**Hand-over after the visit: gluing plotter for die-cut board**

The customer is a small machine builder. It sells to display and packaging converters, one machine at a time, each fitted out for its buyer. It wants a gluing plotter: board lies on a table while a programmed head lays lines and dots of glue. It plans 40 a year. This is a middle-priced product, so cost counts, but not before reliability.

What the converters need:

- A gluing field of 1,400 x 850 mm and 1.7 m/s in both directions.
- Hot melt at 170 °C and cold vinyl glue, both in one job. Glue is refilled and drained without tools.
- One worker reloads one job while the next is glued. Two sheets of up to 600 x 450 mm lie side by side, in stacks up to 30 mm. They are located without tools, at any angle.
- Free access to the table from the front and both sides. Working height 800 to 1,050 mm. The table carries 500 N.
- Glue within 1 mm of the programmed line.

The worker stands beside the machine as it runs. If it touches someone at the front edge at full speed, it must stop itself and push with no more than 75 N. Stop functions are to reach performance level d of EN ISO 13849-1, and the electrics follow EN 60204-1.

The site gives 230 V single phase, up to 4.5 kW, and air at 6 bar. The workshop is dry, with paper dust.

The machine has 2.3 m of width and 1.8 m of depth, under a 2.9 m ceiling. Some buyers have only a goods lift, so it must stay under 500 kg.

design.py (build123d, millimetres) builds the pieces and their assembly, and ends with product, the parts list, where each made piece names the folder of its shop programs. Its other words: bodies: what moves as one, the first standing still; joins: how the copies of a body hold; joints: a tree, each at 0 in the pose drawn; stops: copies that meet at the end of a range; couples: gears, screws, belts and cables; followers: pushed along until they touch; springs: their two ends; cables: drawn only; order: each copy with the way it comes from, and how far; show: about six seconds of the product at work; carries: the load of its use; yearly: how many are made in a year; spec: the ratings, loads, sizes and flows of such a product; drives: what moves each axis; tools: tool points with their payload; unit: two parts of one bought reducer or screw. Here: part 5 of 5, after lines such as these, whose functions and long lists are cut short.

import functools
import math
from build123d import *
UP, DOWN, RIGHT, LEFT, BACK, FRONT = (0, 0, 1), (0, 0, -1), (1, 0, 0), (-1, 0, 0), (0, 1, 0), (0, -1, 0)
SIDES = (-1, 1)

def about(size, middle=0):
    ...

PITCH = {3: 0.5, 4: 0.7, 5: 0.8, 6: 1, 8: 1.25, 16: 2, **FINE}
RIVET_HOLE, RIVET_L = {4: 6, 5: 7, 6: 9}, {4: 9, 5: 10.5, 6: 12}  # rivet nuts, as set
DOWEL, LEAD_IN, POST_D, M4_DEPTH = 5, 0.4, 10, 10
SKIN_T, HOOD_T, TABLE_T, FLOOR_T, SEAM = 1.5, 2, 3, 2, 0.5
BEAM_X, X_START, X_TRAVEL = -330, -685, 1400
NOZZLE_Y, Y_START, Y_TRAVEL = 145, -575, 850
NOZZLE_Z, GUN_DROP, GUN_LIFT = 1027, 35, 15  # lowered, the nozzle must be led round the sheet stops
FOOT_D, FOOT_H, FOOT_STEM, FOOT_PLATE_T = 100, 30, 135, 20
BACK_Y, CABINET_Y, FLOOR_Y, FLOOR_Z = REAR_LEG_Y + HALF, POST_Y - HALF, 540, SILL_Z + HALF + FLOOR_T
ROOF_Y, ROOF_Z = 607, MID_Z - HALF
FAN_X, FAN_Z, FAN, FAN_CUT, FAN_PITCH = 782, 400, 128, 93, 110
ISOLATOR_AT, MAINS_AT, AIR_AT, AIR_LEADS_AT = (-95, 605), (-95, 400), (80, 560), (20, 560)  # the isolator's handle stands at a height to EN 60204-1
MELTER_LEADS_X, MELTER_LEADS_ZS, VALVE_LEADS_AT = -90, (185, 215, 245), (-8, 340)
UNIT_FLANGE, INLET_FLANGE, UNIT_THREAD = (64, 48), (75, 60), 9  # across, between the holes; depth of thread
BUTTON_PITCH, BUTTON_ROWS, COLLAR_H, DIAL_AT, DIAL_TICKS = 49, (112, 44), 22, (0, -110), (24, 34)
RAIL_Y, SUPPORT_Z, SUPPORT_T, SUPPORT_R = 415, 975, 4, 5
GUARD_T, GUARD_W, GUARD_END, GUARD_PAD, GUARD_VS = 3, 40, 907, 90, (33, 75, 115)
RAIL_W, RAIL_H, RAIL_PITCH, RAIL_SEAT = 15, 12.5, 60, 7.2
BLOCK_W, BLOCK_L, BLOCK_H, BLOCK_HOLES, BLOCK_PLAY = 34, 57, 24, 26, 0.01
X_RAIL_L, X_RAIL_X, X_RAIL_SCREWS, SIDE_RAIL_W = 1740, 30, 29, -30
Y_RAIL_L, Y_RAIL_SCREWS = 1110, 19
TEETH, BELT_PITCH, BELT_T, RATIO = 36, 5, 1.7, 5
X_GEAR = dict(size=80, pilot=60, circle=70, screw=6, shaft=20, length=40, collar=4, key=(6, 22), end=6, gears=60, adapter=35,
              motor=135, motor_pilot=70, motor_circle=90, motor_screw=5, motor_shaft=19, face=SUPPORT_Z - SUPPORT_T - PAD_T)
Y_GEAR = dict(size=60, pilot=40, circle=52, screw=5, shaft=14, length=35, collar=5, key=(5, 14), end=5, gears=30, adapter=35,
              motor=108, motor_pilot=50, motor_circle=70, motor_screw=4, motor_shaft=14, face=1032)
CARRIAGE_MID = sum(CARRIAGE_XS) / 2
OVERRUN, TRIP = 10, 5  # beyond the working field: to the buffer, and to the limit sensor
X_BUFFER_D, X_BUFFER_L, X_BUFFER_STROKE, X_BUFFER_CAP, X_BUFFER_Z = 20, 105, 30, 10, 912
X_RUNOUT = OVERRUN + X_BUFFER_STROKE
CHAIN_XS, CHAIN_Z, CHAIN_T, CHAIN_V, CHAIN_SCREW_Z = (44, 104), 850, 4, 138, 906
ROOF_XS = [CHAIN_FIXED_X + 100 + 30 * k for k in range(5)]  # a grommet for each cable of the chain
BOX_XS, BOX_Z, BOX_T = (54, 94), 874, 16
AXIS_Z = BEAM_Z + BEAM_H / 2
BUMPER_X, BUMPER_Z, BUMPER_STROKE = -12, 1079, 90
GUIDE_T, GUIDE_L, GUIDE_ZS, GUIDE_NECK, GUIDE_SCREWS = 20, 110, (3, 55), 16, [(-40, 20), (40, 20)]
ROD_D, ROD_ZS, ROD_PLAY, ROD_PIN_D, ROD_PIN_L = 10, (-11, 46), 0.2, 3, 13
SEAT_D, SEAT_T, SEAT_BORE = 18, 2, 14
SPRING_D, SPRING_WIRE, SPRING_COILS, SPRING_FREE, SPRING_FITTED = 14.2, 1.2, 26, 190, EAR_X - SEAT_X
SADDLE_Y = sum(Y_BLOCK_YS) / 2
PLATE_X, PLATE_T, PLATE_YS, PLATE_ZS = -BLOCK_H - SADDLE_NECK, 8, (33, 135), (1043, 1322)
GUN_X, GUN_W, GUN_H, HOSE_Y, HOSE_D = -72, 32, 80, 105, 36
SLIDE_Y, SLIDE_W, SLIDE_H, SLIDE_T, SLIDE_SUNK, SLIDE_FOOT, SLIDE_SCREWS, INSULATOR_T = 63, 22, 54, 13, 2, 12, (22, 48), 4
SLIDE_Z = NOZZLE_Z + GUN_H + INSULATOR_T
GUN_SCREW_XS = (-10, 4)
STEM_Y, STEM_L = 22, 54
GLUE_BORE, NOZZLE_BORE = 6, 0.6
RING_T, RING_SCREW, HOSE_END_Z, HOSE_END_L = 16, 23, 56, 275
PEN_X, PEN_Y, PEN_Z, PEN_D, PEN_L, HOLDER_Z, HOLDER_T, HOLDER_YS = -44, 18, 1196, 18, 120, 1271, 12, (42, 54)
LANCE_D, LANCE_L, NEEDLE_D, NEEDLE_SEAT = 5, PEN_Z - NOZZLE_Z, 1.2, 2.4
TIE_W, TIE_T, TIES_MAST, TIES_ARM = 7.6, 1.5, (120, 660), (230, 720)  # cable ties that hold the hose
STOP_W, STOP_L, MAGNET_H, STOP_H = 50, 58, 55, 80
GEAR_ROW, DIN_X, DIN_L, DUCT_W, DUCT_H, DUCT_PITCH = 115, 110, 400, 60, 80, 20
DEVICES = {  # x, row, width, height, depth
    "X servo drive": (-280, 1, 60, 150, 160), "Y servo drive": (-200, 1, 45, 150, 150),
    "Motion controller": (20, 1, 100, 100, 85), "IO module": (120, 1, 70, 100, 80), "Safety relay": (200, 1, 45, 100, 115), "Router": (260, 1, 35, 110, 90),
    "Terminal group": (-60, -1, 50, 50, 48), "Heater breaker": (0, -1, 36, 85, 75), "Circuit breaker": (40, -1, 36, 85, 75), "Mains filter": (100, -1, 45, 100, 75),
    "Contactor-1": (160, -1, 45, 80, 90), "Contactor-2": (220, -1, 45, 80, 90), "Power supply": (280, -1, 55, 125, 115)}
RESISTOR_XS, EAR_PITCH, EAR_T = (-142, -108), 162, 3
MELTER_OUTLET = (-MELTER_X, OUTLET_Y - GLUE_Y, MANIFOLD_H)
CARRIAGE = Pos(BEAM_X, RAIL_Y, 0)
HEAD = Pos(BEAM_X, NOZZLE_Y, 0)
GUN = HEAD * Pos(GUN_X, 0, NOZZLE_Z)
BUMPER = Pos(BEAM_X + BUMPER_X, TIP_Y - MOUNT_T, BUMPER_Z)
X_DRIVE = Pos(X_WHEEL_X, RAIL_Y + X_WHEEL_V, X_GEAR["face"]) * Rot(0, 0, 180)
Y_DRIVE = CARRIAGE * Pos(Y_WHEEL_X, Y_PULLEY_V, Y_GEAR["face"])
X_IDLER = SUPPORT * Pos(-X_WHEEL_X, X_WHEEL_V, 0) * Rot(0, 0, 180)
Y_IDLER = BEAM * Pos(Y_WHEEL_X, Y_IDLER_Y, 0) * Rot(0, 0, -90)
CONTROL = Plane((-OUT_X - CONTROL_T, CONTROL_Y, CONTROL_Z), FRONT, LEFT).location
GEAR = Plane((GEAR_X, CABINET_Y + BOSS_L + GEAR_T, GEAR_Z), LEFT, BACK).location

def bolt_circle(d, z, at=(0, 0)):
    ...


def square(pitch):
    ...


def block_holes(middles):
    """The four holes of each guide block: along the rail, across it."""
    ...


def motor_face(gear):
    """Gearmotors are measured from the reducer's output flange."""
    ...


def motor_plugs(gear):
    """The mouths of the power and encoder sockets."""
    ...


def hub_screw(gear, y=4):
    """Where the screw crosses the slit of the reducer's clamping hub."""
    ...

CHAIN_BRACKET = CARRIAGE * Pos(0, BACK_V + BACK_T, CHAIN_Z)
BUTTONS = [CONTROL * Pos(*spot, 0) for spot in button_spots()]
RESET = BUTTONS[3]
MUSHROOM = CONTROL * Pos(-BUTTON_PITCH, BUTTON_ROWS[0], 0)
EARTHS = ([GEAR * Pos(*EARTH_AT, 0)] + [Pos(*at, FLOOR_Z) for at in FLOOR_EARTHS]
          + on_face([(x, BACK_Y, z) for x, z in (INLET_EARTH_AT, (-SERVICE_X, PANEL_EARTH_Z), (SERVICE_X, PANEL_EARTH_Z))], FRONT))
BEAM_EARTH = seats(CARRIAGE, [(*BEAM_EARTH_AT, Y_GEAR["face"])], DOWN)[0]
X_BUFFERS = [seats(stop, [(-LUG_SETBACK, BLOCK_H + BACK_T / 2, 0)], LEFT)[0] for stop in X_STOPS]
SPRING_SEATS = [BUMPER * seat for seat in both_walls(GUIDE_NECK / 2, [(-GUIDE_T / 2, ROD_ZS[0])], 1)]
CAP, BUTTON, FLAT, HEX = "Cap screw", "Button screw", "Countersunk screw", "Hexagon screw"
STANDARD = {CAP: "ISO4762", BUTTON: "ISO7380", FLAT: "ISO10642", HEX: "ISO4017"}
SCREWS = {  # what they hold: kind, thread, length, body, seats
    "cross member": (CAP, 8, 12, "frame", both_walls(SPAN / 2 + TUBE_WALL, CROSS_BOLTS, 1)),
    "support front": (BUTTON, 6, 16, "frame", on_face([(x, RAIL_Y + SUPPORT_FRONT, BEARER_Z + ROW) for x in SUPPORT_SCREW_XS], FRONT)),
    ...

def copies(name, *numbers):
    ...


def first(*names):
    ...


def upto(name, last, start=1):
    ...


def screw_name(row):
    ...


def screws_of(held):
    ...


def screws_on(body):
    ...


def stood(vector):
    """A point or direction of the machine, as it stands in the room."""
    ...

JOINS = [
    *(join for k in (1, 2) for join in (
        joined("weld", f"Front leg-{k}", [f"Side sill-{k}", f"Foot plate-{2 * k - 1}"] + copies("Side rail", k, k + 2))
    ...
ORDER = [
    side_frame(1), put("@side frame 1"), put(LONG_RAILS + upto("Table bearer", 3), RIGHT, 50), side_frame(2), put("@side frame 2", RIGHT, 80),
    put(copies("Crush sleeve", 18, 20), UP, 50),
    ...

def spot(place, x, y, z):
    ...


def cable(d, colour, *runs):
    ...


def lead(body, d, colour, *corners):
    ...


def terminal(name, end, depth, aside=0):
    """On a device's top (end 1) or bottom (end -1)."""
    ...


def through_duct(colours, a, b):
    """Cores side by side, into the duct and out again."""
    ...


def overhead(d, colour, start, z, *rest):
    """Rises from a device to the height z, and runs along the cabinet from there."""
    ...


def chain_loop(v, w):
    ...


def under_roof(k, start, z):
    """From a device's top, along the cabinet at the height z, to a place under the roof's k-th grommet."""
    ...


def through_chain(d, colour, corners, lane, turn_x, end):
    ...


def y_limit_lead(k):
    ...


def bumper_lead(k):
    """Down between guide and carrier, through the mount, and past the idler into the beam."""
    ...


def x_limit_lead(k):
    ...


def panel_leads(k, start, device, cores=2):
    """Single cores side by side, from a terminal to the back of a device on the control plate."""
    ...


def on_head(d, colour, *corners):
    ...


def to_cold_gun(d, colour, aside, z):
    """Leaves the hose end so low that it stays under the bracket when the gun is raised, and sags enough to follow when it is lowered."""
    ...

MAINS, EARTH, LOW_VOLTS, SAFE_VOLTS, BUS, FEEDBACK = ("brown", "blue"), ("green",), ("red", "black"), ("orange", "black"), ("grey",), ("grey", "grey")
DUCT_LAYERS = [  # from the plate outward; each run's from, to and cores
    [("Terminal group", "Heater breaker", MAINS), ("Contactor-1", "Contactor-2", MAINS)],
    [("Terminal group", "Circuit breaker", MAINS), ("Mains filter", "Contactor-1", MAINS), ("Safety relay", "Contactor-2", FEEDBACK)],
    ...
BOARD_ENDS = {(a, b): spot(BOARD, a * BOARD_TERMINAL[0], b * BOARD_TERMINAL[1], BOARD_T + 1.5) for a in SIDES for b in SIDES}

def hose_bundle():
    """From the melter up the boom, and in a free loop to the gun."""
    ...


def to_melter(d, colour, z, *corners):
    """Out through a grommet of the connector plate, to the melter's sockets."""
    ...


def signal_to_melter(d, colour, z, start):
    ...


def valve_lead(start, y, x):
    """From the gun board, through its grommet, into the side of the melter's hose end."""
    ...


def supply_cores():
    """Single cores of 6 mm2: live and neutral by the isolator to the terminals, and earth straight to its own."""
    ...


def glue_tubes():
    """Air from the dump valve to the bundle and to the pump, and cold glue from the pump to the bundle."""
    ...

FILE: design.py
def wiring():
    (melter_earth, earth), melter = (terminal("Terminal group", -1, depth, aside) for depth, aside in ((14, 0), (20, -16))), terminal("Heater breaker", -1, 25)
    (stud, floor_stud, far_stud, inlet_stud, *panel_studs), fan = (spot(place, 0, 0, 8) for place in EARTHS), terminal("Power supply", -1, 20)
    air, pressure, dump = Vector(AIR_LEADS_AT[0], BACK_Y - 7, AIR_LEADS_AT[1]), terminal("IO module", 1, 68, -28), terminal("Safety relay", 1, 76, -12)
    x_plugs, y_plugs = [spot(X_DRIVE, *plug) for plug in motor_plugs(X_GEAR)], [spot(Y_DRIVE, *plug) for plug in motor_plugs(Y_GEAR)]
    x_starts = [terminal("X servo drive", 1, x_plugs[0].Y - GEAR.position.Y, aside) for aside in (0, -18)]
    trunks = [spot(CHAIN_BRACKET, CHAIN_XS[1], CHAIN_T + 9, BOX_Z - CHAIN_Z + 5 * s) for s in SIDES]
    mains_z, safe_z, control_z = MELTER_LEADS_ZS
    dip = ISOLATOR_AT[0] - 60  # here the air unit's leads go down, to pass under the isolator
    return [
        hose_bundle(),
        *supply_cores(),
        to_melter(9, "black", mains_z, melter, (melter.X, melter.Y, mains_z)),
        to_melter(3, "green", safe_z - 3, melter_earth, (melter_earth.X, melter_earth.Y, safe_z - 3)),
        signal_to_melter(4, "orange", safe_z + 2, terminal("Safety relay", 1, 76, 12)),
        signal_to_melter(6, "grey", control_z, terminal("IO module", 1, 30, 8)),
        lead("frame", 5, "green", earth, (earth.X, earth.Y, stud.Z), stud - (3, 0, 0)),
        lead("frame", 5, "green", stud - (0, 0, 3), (stud.X, stud.Y, floor_stud.Z), floor_stud - (0, 3, 0)),
        lead("frame", 4, "green", floor_stud + (0, 3, 0), (floor_stud.X, inlet_stud.Y, floor_stud.Z), (floor_stud.X, inlet_stud.Y, inlet_stud.Z), inlet_stud - (3, 0, 0)),
        *(lead("frame", 3, "green", a - (3, 0, 0), a - (40, 0, 0), (a.X - 40, b.Y - 15, a.Z), (b.X, b.Y, a.Z), b - (0, 0, 3)) for a, b in zip((floor_stud, far_stud), panel_studs)),
        *(core for k, layer in enumerate(DUCT_LAYERS) for a, b, colours in layer for core in through_duct(colours, *(terminal(name, -DEVICES[name][1], 19 + 3.2 * k) for name in (a, b)))),
        *through_duct(SAFE_VOLTS, terminal("Safety relay", -1, 11), BOARD_ENDS[-1, 1]),
        *through_duct(2 * BUS, terminal("Motion controller", -1, 15), BOARD_ENDS[1, 1] + (0, 3.5, 0)),
        *(overhead(3, "white", terminal(f"{axis} servo drive", 1, depth, -12), 622, spot(GEAR, x, GEAR_ROW + 80, depth))
          for axis, x, depths in zip("XY", RESISTOR_XS, ((12, 16), (22, 26))) for depth in depths),
        *(lead("frame", 2, colour, (fan.X, y, fan.Z), (fan.X, y, 205), (-FAN_X, y, 205), (-FAN_X, y, FAN_Z - FAN_CUT / 2 + SEAM)) for colour, y in (("red", fan.Y), ("black", fan.Y + 4))),
        *(lead("frame", d, colour, start, (start.X, start.Y, plug.Z), plug) for d, colour, start, plug in zip((8, 6), ("orange", "grey"), x_starts, x_plugs)),
        cable(20, "black", chain_loop(0, 0)),  # the drag chain, without its links
        through_chain(4, "green", [floor_stud + (3, 0, 0), (ROOF_XS[0], floor_stud.Y, floor_stud.Z), (ROOF_XS[0], ROOF_Y, floor_stud.Z + 40)], (7, 1.5), 116, spot(BEAM_EARTH, 0, 0, 2.5) + (4, 0, 0)),
        through_chain(6, "grey", under_roof(1, terminal("Y servo drive", 1, 115), 640), (1.5, 4), 140, y_plugs[1]),
        through_chain(7, "orange", under_roof(2, terminal("Y servo drive", 1, 100), 640), (-5.5, 3), 150, y_plugs[0]),
        through_chain(5, "yellow", under_roof(3, terminal("Safety relay", 1, 88), 630), (3, -4), 124, trunks[0]),
        through_chain(5, "black", under_roof(4, terminal("IO module", 1, 44, -8), 630), (-3, -4), 131, trunks[1]),
        *(run(k) for run in (x_limit_lead, y_limit_lead, bumper_lead) for k in (0, 1)),
        *panel_leads(0, terminal("Safety relay", 1, 100), MUSHROOM, 4),
        *panel_leads(1, terminal("IO module", 1, 66, 20), CONTROL * Pos(*DIAL_AT, 0), 3),
        *(core for k, button in enumerate(BUTTONS, 2) for core in panel_leads(k, terminal("Safety relay" if button is RESET else "IO module", 1, 72 - 6 * k, 20), button)),
        lead("frame", 3, "black", pressure, (pressure.X, pressure.Y, 600), (pressure.X, air.Y, 600), (dip - 10, air.Y, 600), (dip - 10, air.Y, air.Z), air - (6, 0, 0)),
        lead("frame", 3, "orange", dump, (dump.X, dump.Y, 608), (dump.X, air.Y, 608), (dip, air.Y, 608), (dip, air.Y, 578), (air.X, air.Y, 578), air + (0, 0, 6)),
        *(valve_lead(BOARD_ENDS[s, -1], 586 + 6 * s, VALVE_LEADS_AT[0] - 2.5 * s) for s in SIDES),
        *glue_tubes(),
        *({**on_head(5, "white", (GUN_X, HOSE_Y + 18, 1246 - low), (GUN_X - 12, HOSE_Y + 34, 1228 - low), (GUN_X - 22, HOSE_Y + 24, 1190 - low), (GUN_X - 22, 62, 1146 - low),
                     (GUN_X - 11, 40 + low, 1120), (GUN_X - 11, 38 + low, NOZZLE_Z + GUN_H)), "finish": "white silicone"} for low in (0, 8)),  # heater, and temperature sensor
        on_head(5, "white", (GUN_X - 10, HOSE_Y + 15, 1225), (GUN_X - 28, HOSE_Y + 24, 1250), (GUN_X - 29, HOSE_Y + 22, 1300), (GUN_X - 28, 66, 1300), (GUN_X, 66, 1231)),  # coil
        on_head(4, "white", (GUN_X, HOSE_Y - HOSE_D / 2, 1182), (GUN_X, STEM_Y + 36, 1182)),  # air to the valve
        on_head(4, "white", (GUN_X - 10, HOSE_Y + 15, 1360), (GUN_X - 18, HOSE_Y + 40, 1364), (GUN_X - 4, HOSE_Y + 34, 1392), (GUN_X + 4, HOSE_Y + 8, 1392)),  # the air tube's slack
        to_cold_gun(4, "grey", -3, 1308),  # glue
        to_cold_gun(3, "black", 6, 1294),  # two-core lead
    ]


# The product

GREY, BLUE, BLACK, ALUMINIUM, ZINC = "#53555a paint", "#0082d2 paint", "black plastic", "aluminium", "zinc steel"
S235, DC01, AL6061, AL5052, TURNING_STEEL = "mild steel S235", "steel DC01", "aluminium 6061-T6", "aluminium 5052-H32", "free-cutting steel 11SMnPb30"


def made(material, finish, *names, **more):
    return {name: {"folder": name.lower().replace(" ", "_"), "material": material, "finish": finish, **more} for name in names}


def bought(what, finish, material, grams, *threads, **more):
    return {"bought": what, "finish": finish, "material": material, "grams": grams, **({"threads": sum(threads, [])} if threads else {}), **more}


def threads(spots, out, d, length, pitch=None, male=False):
    """Threads that start at these spots and run against the way out."""
    return [{"male": male, "d": d, "pitch": pitch or PITCH[d], "from": list(at), "to": list(Vector(at) - Vector(out) * length)} for at in spots]


def gearmotor_pieces(axis, gear, watts, torque, grams):
    motor = f"brushless servo motor {gear['size']} square, 230 V {watts} W, {torque} N m, 3000 rpm, with 17-bit encoder"
    reducer = f"planetary reducer size {gear['size']}, {RATIO}:1, with clamping hub, sealed for life"
    return {
        f"{axis} motor": bought(motor, "black paint", "aluminium", grams[0]),
        f"{axis} rotor": bought(motor, "steel", "steel", grams[1]),
        f"{axis} reducer": bought(reducer, ALUMINIUM, "steel", grams[2], threads(bolt_circle(gear["circle"], 0), UP, gear["screw"], 11),
                                  threads(bolt_circle(gear["motor_circle"], motor_face(gear)), DOWN, gear["motor_screw"], 11)),
        f"{axis} reducer input": bought(reducer, "steel", "steel", grams[3], threads(hub_screw(gear, -0.5), BACK, 4, 9)),
        f"{axis} reducer output": bought(reducer, "steel", "steel", grams[4], threads([(0, 0, gear["length"])], UP, gear["end"], 14)),
        f"{axis} key": bought("parallel key DIN 6885 A {0} x {0} x {1}".format(*gear["key"]), "steel", "steel", grams[5]),
    }


def slide_joint(name, on, moves, at, way, ends, **more):
    return {"name": name, "type": "slide", "on": on, "moves": moves, "at": stood(at), "axis": stood(way), "range": ends, **more}


def upright_hinge(name, on, place):
    return {"name": name, "type": "hinge", "on": on, "moves": name, "at": stood(place.position), "axis": list(UP)}


def wheel_bodies(axis, k):
    low = axis.lower()
    return {f"{low} pulley": first(f"{axis} reducer output", f"{axis} key", f"{axis} pulley") + [f"Pulley cap-{k}"] + screws_on(f"{low} pulley"),
            f"{low} rotor": first(f"{axis} rotor", f"{axis} reducer input") + screws_on(f"{low} rotor"),
            f"{low} idler": [f"{axis} idler-1", f"Circlip-{k}"] + copies("Bearing outer ring", 2 * k - 1, 2 * k)}


def nozzle_to(x, y, seconds):
    return {"move": {"x": x - BEAM_X - GUN_X, "y": y - NOZZLE_Y}, "seconds": seconds}


ORIGIN = [(0, 0, 0)]
BUTTON_THREAD = threads(ORIGIN, UP, 16, 14, 1, male=True)
GRILLE_THREADS, FLANGE_THREADS, INLET_THREADS = (threads(square(pitch), DOWN, 4, UNIT_THREAD) for pitch in (FAN_PITCH, UNIT_FLANGE[1], INLET_FLANGE[1]))
HOSE = "heated PTFE hose 230 V 450 W with sensor, air and cold-glue tubes and valve leads in one sleeve"
SHOCK_ABSORBER = f"self-compensating hydraulic shock absorber M{X_BUFFER_D}x1.5, stroke {X_BUFFER_STROKE}, 60 J, with return spring"
DEGREES_A_MM = 360 / (TEETH * BELT_PITCH)
# The working field lies one overrun inside the buffers. The X range takes in the shock absorbers' strokes; that of Y ends where its buffers are met.
X_RANGE = list(about(X_TRAVEL + 2 * X_RUNOUT, X_START + X_TRAVEL / 2 - BEAM_X))
Y_RANGE = list(about(Y_TRAVEL + 2 * OVERRUN, Y_START + Y_TRAVEL / 2 - NOZZLE_Y))

product = {
    "name": "Gluing plotter",
    "yearly": 40,
    "pieces": {
        **made(S235, GREY, "Front leg", "Rear leg", "Housing post", "Side sill", "Side rail", "Short rail", "Front sill", "Front rail", "Rear sill", "Rear rail", "Top rail",
               "Front support rail", "Rear support rail", "Table bearer", "Hood beam", "Foot plate", "Cross member", "Cross plate", "Tapped boss", "Skin spacer", "Crush sleeve",
               "Left support", "Right support", "Support rib", "Drive pad", "Idler pad", "Table lug", "Stop lug", "Belt guard", "Chain bracket", "Glue shelf",
               "Mast base", "Lip post", "Boom post", "Boom tie", "Boom floor", "Boom cheek", "Boom lip", "Gusset plate", "Gusset strip"),
        **made(DC01, GREY, "Left skin", "Right skin", "Inner skin", "Hood top", "Hood front lip", "Hood rear lip", "Left cheek", "Right cheek", "Front panel", "Rear panel", "Service panel",
               "Connector plate", "Cabinet floor", "Cabinet roof"),
        **made(S235, BLUE, "Blue strip", "Beam tube", "Root plate", "Nose plate"),
        **made(DC01, BLUE, "Beam tray"),
        **made(AL5052, BLUE, "Beam cover"),
        **made(AL5052, "white paint", "Control plate"),
        **made("stainless steel 430", "stainless steel", "Table top", "Table apron"),
        **made("galvanised steel DX51D", ZINC, "Electrical plate"),
        **made(S235, "black paint", "Bumper mount", "Bumper carrier"),
        **made(S235, ZINC, "X belt clamp", "Y belt clamp", "Switch flag", "Head flag", "Tension nut", "Pulley cap", "Y stop"),
        **made(TURNING_STEEL, "blackened steel", "Idler axle", "Axle washer", "Set collar"),
        **made("stainless steel 304", "stainless steel", "Heat shield"),
        **made("spring steel", "steel", "Bumper spring"),
        **made(AL6061, ALUMINIUM, "Carriage top", "Carriage back", "Carriage foot", "X idler", "Y idler", "Saddle", "Gun slide", "Bumper rod"),
        **made(AL6061, "black paint", "Head plate", "Hose bracket", "Hose cap", "Cold gun holder", "Stop block"),
        **made("phenolic laminate", "brown plastic", "Insulator"),  # the glass-cloth grade for 180 C
        **made("acetal (POM)", BLACK, "Bumper guide", "Spring seat"),
        **made("foam", "#d9c48a rubber", "Y buffer"),  # microcellular polyurethane of 650 kg/m3, as in crane buffers
        **made("ABS", "#53555a plastic", "Bumper shell"),
        **made("FR4", "green plastic", "Gun board"),
        "Short blank": bought("die-cut blank of corrugated board, short", "white paint", "card", 190, prop=True),
        "Long blank": bought("die-cut blank of corrugated board, long", "white paint", "card", 220, prop=True),
        **{screw_name(row): {"bought": f"{STANDARD[row[0]]} M{row[1]}x{row[2]}", "finish": "blackened steel" if row[0] == CAP else ZINC} for row in SCREWS.values()},
        "Button screw M6x70": {"bought": "ISO7380 M6x70", "finish": "blackened steel"},
        "Stop screw": {"bought": "ISO4762 M8x25", "finish": ZINC},
        "Set screw": {"bought": "ISO4026 M4x5", "finish": "blackened steel"},
        **{name: {"bought": standard} for name, standard in {
            "Nut M6": "ISO4032 M6", "Lock nut": "ISO7040 M6", "Foot nut": "ISO4035 M16", "Button nut": "ISO4035 M16x1", "Buffer nut": "ISO4035 M20x1.5",
            "Potentiometer nut": "ISO4035 M10x0.75", "Clinch nut M4": "CLINCH M4", "Clinch nut M5": "CLINCH M5", "Standoff": "STANDOFF M3x10",
            "Earth stud": "STUD M6x16", "Bearing inner ring": "BEARING 6201", "Bearing outer ring": "BEARING 6201"}.items()},
        "Circlip": bought("circlip DIN 472 32 x 1.2", "blackened steel", "spring steel", 2.5, flexible=True),
        "Toothed washer": bought("toothed lock washer DIN 6797 A 6.4", ZINC, "spring steel", 0.3),
        **{f"Rivet nut M{m}": bought(f"knurled blind rivet nut M{m} with low head", ZINC, "steel", grams, threads([(0, 0, -RIVET_L[m])], DOWN, m, m + 1), set=True)
           for m, grams in zip(RIVET_HOLE, (1.1, 1.5, 2.8))},
        "Dowel": bought(f"coiled spring pin ISO 8750 {DOWEL} x 16", "steel", "spring steel", 1.5),
        "Support pin": bought("coiled spring pin ISO 8750 4 x 8", "steel", "spring steel", 0.5),
        "Rod pin": bought(f"coiled spring pin ISO 8750 {ROD_PIN_D} x {ROD_PIN_L}", "steel", "spring steel", 0.5),
        **{name: bought("thick washer DIN 7349 6.4", "blackened steel", "steel", 4.6) for name in ("Wide washer", "Slide washer")},
        "Guard post": bought(f"hexagon spacer M4 x {GUARD_W}, male and female", "blackened steel", "steel", 13, threads(ORIGIN, UP, 4, 6, male=True), threads([(0, 0, GUARD_W)], UP, 4, M4_DEPTH)),
        "Hose tie": bought(f"heat-stabilised cable tie {TIE_W} wide", BLACK, "PA6", 2, flexible=True),
        "Thumb screw": bought("knurled screw DIN 653 M4x10", "blackened steel", "steel", 4, threads(ORIGIN, UP, 4, 10, male=True)),
        "Levelling foot": bought("levelling foot M16, pad 100 with rubber sole", "chrome", "steel", 750, threads([(0, 0, FOOT_STEM)], UP, 16, FOOT_STEM - FOOT_H - 14, male=True)),
        "X rail": bought(f"linear ball guide size 15, rail {X_RAIL_L}", "steel", "hardened steel", 2180),
        "Y rail": bought(f"linear ball guide size 15, rail {Y_RAIL_L}", "steel", "hardened steel", 1390),
        "Guide block": bought("linear ball guide size 15, preloaded block with wipers", "steel", "hardened steel", 150, threads([(x, y, BLOCK_H) for x, y in block_holes([0])], UP, 4, 6)),
        **gearmotor_pieces("X", X_GEAR, 750, 2.39, (1900, 800, 1400, 300, 400, 6)),
        **gearmotor_pieces("Y", Y_GEAR, 400, 1.27, (950, 350, 620, 130, 150, 3)),
        "X belt": bought("open timing belt HTD 5M, 25 wide, polyurethane with steel cords", "white rubber", "TPU", 440),
        "Y belt": bought("open timing belt HTD 5M, 16 wide, polyurethane with steel cords", "white rubber", "TPU", 200),
        "X pulley": bought(f"flanged timing pulley HTD {TEETH}-5M-25, bore 20 H7 with keyway", ALUMINIUM, "aluminium", 185),
        "Y pulley": bought(f"flanged timing pulley HTD {TEETH}-5M-15, bore 14 H7 with keyway", ALUMINIUM, "aluminium", 165),
        "X buffer": bought(SHOCK_ABSORBER, "blackened steel", "steel", 185, threads(ORIGIN, UP, X_BUFFER_D, X_BUFFER_L, male=True)),
        "X buffer rod": bought(SHOCK_ABSORBER, "chrome", "steel", 25),
        "Safety sensor": bought("flat inductive safety sensor 24 V, range 4, two self-testing outputs, PL d", "yellow plastic", "PBT", 14),
        "Inductive sensor": bought("flat inductive proximity sensor 24 V, range 4", "yellow plastic", "PBT", 12),
        "Chain end": bought("drag chain end link 22 x 22", BLACK, "PA6", 15),
        "Sensor box": bought("four-way M8 sensor distribution box, with a trunk cable for each pair", BLACK, "PBT", 45),
        "Hot gun": bought("zero-cavity hot-melt gun 230 V 150 W with temperature sensor, thermostat and thermal fuse, nozzle 0.6", "#6e6f72 paint", "aluminium", 650,
                          threads([(x, SLIDE_Y, GUN_H) for x in GUN_SCREW_XS], UP, 5, 12), threads([(0, STEM_Y, GUN_H)], UP, 8, 10, 1), threads([(0, HOSE_Y, 68)], UP, 14, 15, 1.5, male=True)),
        "Air stem": bought(f"long hexagon nipple M8x1, {STEM_L} between shoulders", "stainless steel", "stainless steel", 40, threads(ORIGIN, UP, 8, 8, 1, male=True), threads([(0, 0, STEM_L)], DOWN, 8, 8, 1, male=True)),
        "Air valve": bought("3/2 air valve, 6 bar", "#c8453a paint", "aluminium", 100, threads([(0, 0, STEM_L)], DOWN, 8, 10, 1), threads([(0, 18, STEM_L + 40)], UP, 8, 10, 1)),
        "Valve coil": bought("solenoid operator 24 V 5 W with plug", BLACK, "PA6", 60, threads(ORIGIN, UP, 8, 8, 1, male=True)),
        "Gun hose end": bought(f"{HOSE}, gun end", "black rubber", "PA6", 530, threads(ORIGIN, DOWN, 14, 12, 1.5)),
        "Melter hose end": bought(f"{HOSE}, melter end", "black rubber", "PA6", 250, threads(ORIGIN, DOWN, 14, 12, 1.5)),
        "Cold gun": bought("pen-type cold-glue valve 24 V 8 W with long needle", BLUE, "aluminium", 110, threads(ORIGIN, DOWN, LANCE_D, 10), threads([(0, 0, PEN_L)], UP, 8, 10, 1)),
        "Cold nozzle": bought("long cold-glue nozzle 0.5 with the needle's seat in its tip, M5", "stainless steel", "stainless steel", 17, threads([(0, 0, LANCE_L)], DOWN, LANCE_D, 8, male=True)),
        "Stroke adjuster": bought("stroke adjuster of the pen-type valve", "dark grey plastic", "PA6", 12, threads(ORIGIN, UP, 8, 8, 1, male=True)),
        "Melter": bought("hot-melt unit 230 V 2400 W, 5 kg tank, gear pump with enable and speed inputs and pressure relief, ready and fault contacts, "
                         "with thermostat and thermal fuse, insulated case", "light grey paint", "steel", 27000, threads([Vector(MELTER_OUTLET) + (0, 0, 16)], UP, 14, 15, 1.5, male=True)),
        "Cold glue pump": bought("air-driven vinyl glue pump on a 5 litre can with lever drain valve", "stainless steel", "stainless steel", 8100),
        "Air regulator": bought("air filter and regulator G1/4 with 3/2 dump valve 24 V 3 W and pressure switch", ALUMINIUM, "aluminium", 620, FLANGE_THREADS),
        "Magnetic base": bought("switchable permanent magnet base 50 x 58 x 55, M8, 600 N", "black paint", "ferrite magnet in steel", 950, threads([(0, 0, MAGNET_H)], UP, 8, 12)),
        "Mushroom stop": bought("emergency stop button 22 mm, two normally closed contacts, 24 V", "red plastic", "PA6", 50, threads(ORIGIN, UP, 22, 16, 1, male=True)),
        "Stop collar": bought("yellow emergency stop collar 60", "yellow plastic", "PC", 12),
        "Stop nut": bought("ring nut M22x1", BLACK, "PA6", 3, threads(ORIGIN, DOWN, 22, 8, 1)),
        "Heat lamp": bought("indicator 16 mm 24 V 0.3 W, yellow", "yellow plastic", "PC", 12, BUTTON_THREAD),
        "Fault lamp": bought("indicator 16 mm 24 V 0.3 W, red", "red plastic", "PC", 12, BUTTON_THREAD),
        "Power button": bought("push button 16 mm 24 V, white", "white plastic", "PC", 14, BUTTON_THREAD),
        "Reset button": bought("push button 16 mm 24 V, blue", "blue plastic", "PC", 14, BUTTON_THREAD),
        "Start button": bought("push button 16 mm 24 V, green", "green plastic", "PC", 14, BUTTON_THREAD),
        "Potentiometer": bought("potentiometer 10k, bush M10x0.75, knurled shaft 6", "steel", "steel", 35, threads([(0, 0, 7)], UP, 10, 9, 0.75, male=True)),
        "Dial knob": bought("push-on pointer knob 26 for a 6 mm shaft", "dark grey plastic", "ABS", 6),
        "Filter fan": bought("filter fan 24 V 4 W, cut-out 93 square", "dark grey plastic", "ABS", 300, GRILLE_THREADS),
        "Outlet filter": bought("outlet filter, cut-out 93 square", "dark grey plastic", "ABS", 110, GRILLE_THREADS),
        "Isolator": bought("main isolator switch 230 V 32 A", "red plastic", "PA6 V0", 170, FLANGE_THREADS),
        "Mains inlet": bought("panel inlet IEC 60309 2P+E 230 V 32 A", "blue plastic", "PA6 V0", 160, INLET_THREADS),
        "Panel grommet": bought("grommet 12 in 20, for sheet of 1.5", "black rubber", "rubber", 2),
        "Lead grommet": bought("grommet 12 in 20", "black rubber", "rubber", 2),
        "Mounting rail": bought(f"mounting rail EN 60715 35 x 7.5, {DIN_L} long", ZINC, "steel", 125),
        "Wiring duct": bought(f"slotted wiring duct {DUCT_W} x {DUCT_H}", "grey plastic", "PVC", 175),
        "X servo drive": bought("servo drive 230 V 750 W, 5 A rated, 15 A peak, with quick-stop input", "dark grey plastic", "PC V0", 1500),
        "Y servo drive": bought("servo drive 230 V 400 W, 2.8 A rated, 8.4 A peak, with quick-stop input", "dark grey plastic", "PC V0", 1000),
        "Braking resistor": bought("braking resistor 50 ohm in an aluminium case", ALUMINIUM, "aluminium", 300),
        "Motion controller": bought("two-axis motion controller 24 V with position-triggered outputs, clips on the rail", "light grey plastic", "PC V0", 400),
        "IO module": bought("input and output module 24 V, clips on the rail", "light grey plastic", "PC V0", 220),
        "Safety relay": bought("safety relay 24 V with three two-channel inputs, monitored reset and feedback loop, outputs in 10 ms and delayed, clips on the rail", "yellow plastic", "PC V0", 300),
        "Router": bought("wireless remote-service router 24 V, clips on the rail", "dark grey plastic", "PC V0", 250),
        "Terminal group": bought("terminal blocks L, N, PE 6 mm2, clip on the rail", "grey plastic", "PA6 V0", 110),
        "Heater breaker": bought("two-pole residual-current circuit breaker 230 V C16, 30 mA, clips on the rail", "white plastic", "PA6 V0", 240),
        "Circuit breaker": bought("two-pole circuit breaker 230 V C10, clips on the rail", "white plastic", "PA6 V0", 230),
        "Mains filter": bought("mains filter 230 V 16 A, clips on the rail", ALUMINIUM, "PA6 V0", 380),
        "Contactor": bought("contactor 25 A with mirror contact, coil 24 V, clips on the rail", "grey plastic", "PA6 V0", 350),
        "Power supply": bought("power supply 230 V to 24 V 5 A, clips on the rail", ALUMINIUM, "PC V0", 620),
    },
    "bodies": {
        "frame": [],
        "carriage": first("Carriage top", "Carriage back", "Carriage foot", "X belt clamp", "Switch flag", "Chain bracket", "Sensor box", "Beam tube", "Root plate", "Nose plate",
                          "Beam cover", "Beam tray", "Y rail", "Y motor", "Y reducer", "Y belt", "Bumper mount", "Bumper guide")
        + upto("Guide block", 4) + upto("Dowel", 4) + upto("Y stop", 2) + upto("Y buffer", 2) + copies("Inductive sensor", 3, 4) + upto("Safety sensor", 2) + copies("Bearing inner ring", 3, 4)
        + ["Lead grommet-3", "Lead grommet-4", "Chain end-2", "Idler axle-2", "Axle washer-2", "Tension nut-2", "Toothed washer-7"] + screws_on("carriage"),
        "head": first("Saddle", "Y belt clamp", "Head plate", "Head flag", "Heat shield", "Hose bracket", "Hose cap", "Cold gun holder", "Cold gun", "Cold nozzle", "Set collar", "Set screw",
                      "Stroke adjuster", "Thumb screw") + copies("Guide block", 5, 6) + screws_on("head"),
        "gun": first("Gun slide", "Insulator", "Hot gun", "Air stem", "Air valve", "Valve coil", "Gun hose end") + upto("Slide washer", 2) + screws_on("gun"),
        "bumper": first("Bumper carrier", "Bumper shell", "Rod pin") + upto("Bumper rod", 2) + upto("Bumper spring", 2) + screws_on("bumper"),
        **{f"spring seat {k}": [f"Spring seat-{k}"] for k in (1, 2)},
        **{f"buffer rod {k}": [f"X buffer rod-{k}"] for k in (1, 2)},
        **wheel_bodies("X", 1),
        **wheel_bodies("Y", 2),
    },
    "joins": JOINS,
    "joints": [
        slide_joint("x", "frame", "carriage", spot(CARRIAGE, CARRIAGE_MID, 0, SUPPORT_Z + RAIL_H), RIGHT, X_RANGE),
        slide_joint("y", "carriage", "head", spot(HEAD, -RAIL_H, SADDLE_Y, AXIS_Z), BACK, Y_RANGE),
        slide_joint("gun height", "head", "gun", spot(HEAD, PLATE_X - PLATE_T, SLIDE_Y, SLIDE_Z), UP, [-GUN_DROP, GUN_LIFT], holds_by=first("Gun slide", "Head plate")),
        slide_joint("bumper", "carriage", "bumper", spot(BUMPER, 0, -GUIDE_T / 2, ROD_ZS[1]), RIGHT, [-BUMPER_STROKE, BUMPER_STROKE]),
        *(slide_joint(f"spring seat {k}", "carriage", f"spring seat {k}", seat.position, seat.z_axis.direction, [0, BUMPER_STROKE]) for k, seat in enumerate(SPRING_SEATS, 1)),
        *(slide_joint(f"buffer rod {k}", "frame", f"buffer rod {k}", place.position, -place.z_axis.direction, [0, X_BUFFER_STROKE]) for k, place in enumerate(X_BUFFERS, 1)),
        upright_hinge("x pulley", "frame", X_DRIVE), upright_hinge("x rotor", "frame", X_DRIVE), upright_hinge("x idler", "frame", X_IDLER),
        upright_hinge("y pulley", "carriage", Y_DRIVE), upright_hinge("y rotor", "carriage", Y_DRIVE), upright_hinge("y idler", "carriage", Y_IDLER),
    ],
    "stops": [
        *({"joint": "x", "at": at, "between": ["Carriage back-1", f"X buffer rod-{k}"]} for k, at in enumerate(X_RANGE, 1)),
        *({"joint": "y", "at": at, "between": ["Saddle-1", f"Y buffer-{k}"]} for k, at in enumerate(Y_RANGE, 1)),
        *({"joint": "bumper", "at": s * BUMPER_STROKE, "between": first("Bumper carrier", "Bumper guide")} for s in SIDES),
        *({"joint": "gun height", "at": at, "between": [screw, "Head plate-1"]} for at, screw in zip((-GUN_DROP, GUN_LIFT), screws_of("gun slide"))),
        *({"joint": f"spring seat {k}", "at": 0, "between": [f"Spring seat-{k}", "Bumper guide-1"]} for k in (1, 2)),
        *({"joint": f"buffer rod {k}", "at": at, "between": [f"X buffer rod-{k}", f"X buffer-{k}"]} for k in (1, 2) for at in (0, X_BUFFER_STROKE)),
    ],
    "followers": [
        *({"joint": f"spring seat {k}", "between": [f"Spring seat-{k}", "Rod pin-1"], "toward": -1} for k in (1, 2)),
        *({"joint": f"buffer rod {k}", "between": [f"X buffer rod-{k}", "Carriage back-1"], "toward": -1} for k in (1, 2)),
    ],

    "couples": [
        {"follows": "x pulley", "drive": "x", "ratio": DEGREES_A_MM, "between": first("X pulley", "X belt clamp"), "belt": "X belt-1"},
        {"follows": "y pulley", "drive": "y", "ratio": -DEGREES_A_MM, "between": first("Y pulley", "Y belt clamp"), "belt": "Y belt-1"},
        *({"follows": f"{a.lower()} idler", "drive": f"{a.lower()} pulley", "between": first(f"{a} idler", f"{a} pulley"), "belt": f"{a} belt-1"} for a in "XY"),
        *({"follows": f"{a.lower()} rotor", "drive": f"{a.lower()} pulley", "ratio": RATIO, "between": first(f"{a} reducer input", f"{a} reducer output"), "unit": True} for a in "XY"),
    ],
    "springs": [{"copy": f"Bumper spring-{k}", "from": [f"spring seat {k}", stood(spot(seat, 0, 0, SEAT_T))], "to": ["bumper", stood(spot(seat, 0, 0, SEAT_T + SPRING_FITTED))]}
                for k, seat in enumerate(SPRING_SEATS, 1)],
    # Force = motor torque x 5 x 0.95 / 28.65 mm; 1700 mm/s is 2833 rpm.
    # With payload, rotor and drag, X asks 210 N at 5 m/s2 and Y 125 N at 10 m/s2.
    "drives": [{"joint": "x", "by": first("X motor", "X rotor"), "rated": 395, "peak": 1180, "speed": 1700},
               {"joint": "y", "by": first("Y motor", "Y rotor"), "rated": 210, "peak": 630, "speed": 1700}],
    "tools": [{"on": "Hot gun-1", "at": stood(GUN.position), "payload_kg": 5}],
    "carries": [{"on": ["Table top-1"], "newtons": 500}],
    # Rails
    #   230 V 20 A: inlet, isolator and terminals, in single cores of 6 mm2 to suit the 32 A inlet.
    #   230 V 13 A: through the heater breaker (C16, 30 mA) to the melter, which feeds hose and gun.
    #   230 V 7 A, 23 A peak: through the circuit breaker (C10), the filter and both contactors in series to the two servo drives.
    #   24 V 5 A: from the filter through the power supply to controller, input and output module, safety relay, router, fan and both drives' logic.
    #   24 V 0.8 A, safe: from the safety relay to the gun board, the dump valve and the melter's pump enable.
    #   Earth: 6 mm2 from the inlet to its terminal, and on to the studs of electrical plate and cabinet floor. From the terminal a core each goes to filter,
    #   power supply, both drives and melter; from the floor to the connector plate, both service panels and, through the drag chain, the beam's root plate.
    #   The coat is masked round each earth point.
    # Loads and inputs
    #   X motor and encoder: X servo drive, orange and grey cables under the support.
    #   Y motor and encoder: Y servo drive, orange and grey cables through the drag chain. The orange cables carry an earth core.
    #   The axes are level and have no holding brakes; each drive has a braking resistor.
    #   X limit sensors, pressure switch, power and start buttons, lamps and speed dial: input and output module.
    #   Y limit sensors: leads inside the beam to the sensor box, and its black cable through the drag chain to the input and output module.
    #   Each axis finds its zero at one of its limit sensors.
    #   Bumper's safety sensors: leads inside the beam to the sensor box, and its yellow cable to two inputs of the safety relay. Mushroom stop: its third input.
    #   On a stop the relay at once brakes both drives at peak force, shuts the guns, stops and relieves the melter's pump and dumps the air; then it drops both contactors.
    #   Reset button and both contactors' mirror contacts: the relay's reset input and feedback loop. It closes again only at a reset, and only if both contactors have dropped.
    #   Melter: orange lead from the safety relay; grey cable to the input and output module for pump speed, ready and fault, which light the lamps and hold back the start.
    #   Hot and cold glue valves: gun board, white two-core leads into the hose bundle, and jumpers from the gun's hose end.
    #   Gun heater, its earth and its temperature sensor: melter, through the hose bundle. Air: regulator and dump valve to the pump, and through the bundle to the air valve.
    # Plugs, ring terminals and cable clips are not drawn
    "cables": wiring(),
    "order": ORDER,
    "show": [nozzle_to(-750, 80, 0.6), nozzle_to(-740, -300, 0.7), nozzle_to(-290, -290, 0.7), nozzle_to(150, 50, 0.8),
             nozzle_to(630, 65, 0.8), nozzle_to(640, -310, 0.7), nozzle_to(160, -325, 0.7), nozzle_to(-228, -520, 0.7), nozzle_to(BEAM_X + GUN_X, NOZZLE_Y, 0.9)],
    "spec": {"size": [None, 2040, 2557], "grams": 400000, "volts": 230, "watts": 4500, "hot": {"Hot gun-1": 170},
             "flows": [{"of": "hot-melt glue", "bar": 40, "in": stood(spot(GUN, 0, HOSE_Y, HOSE_END_Z + HOSE_END_L - 10)), "out": stood(spot(GUN, 0, 0, 12)), "bore": NOZZLE_BORE}]},
}
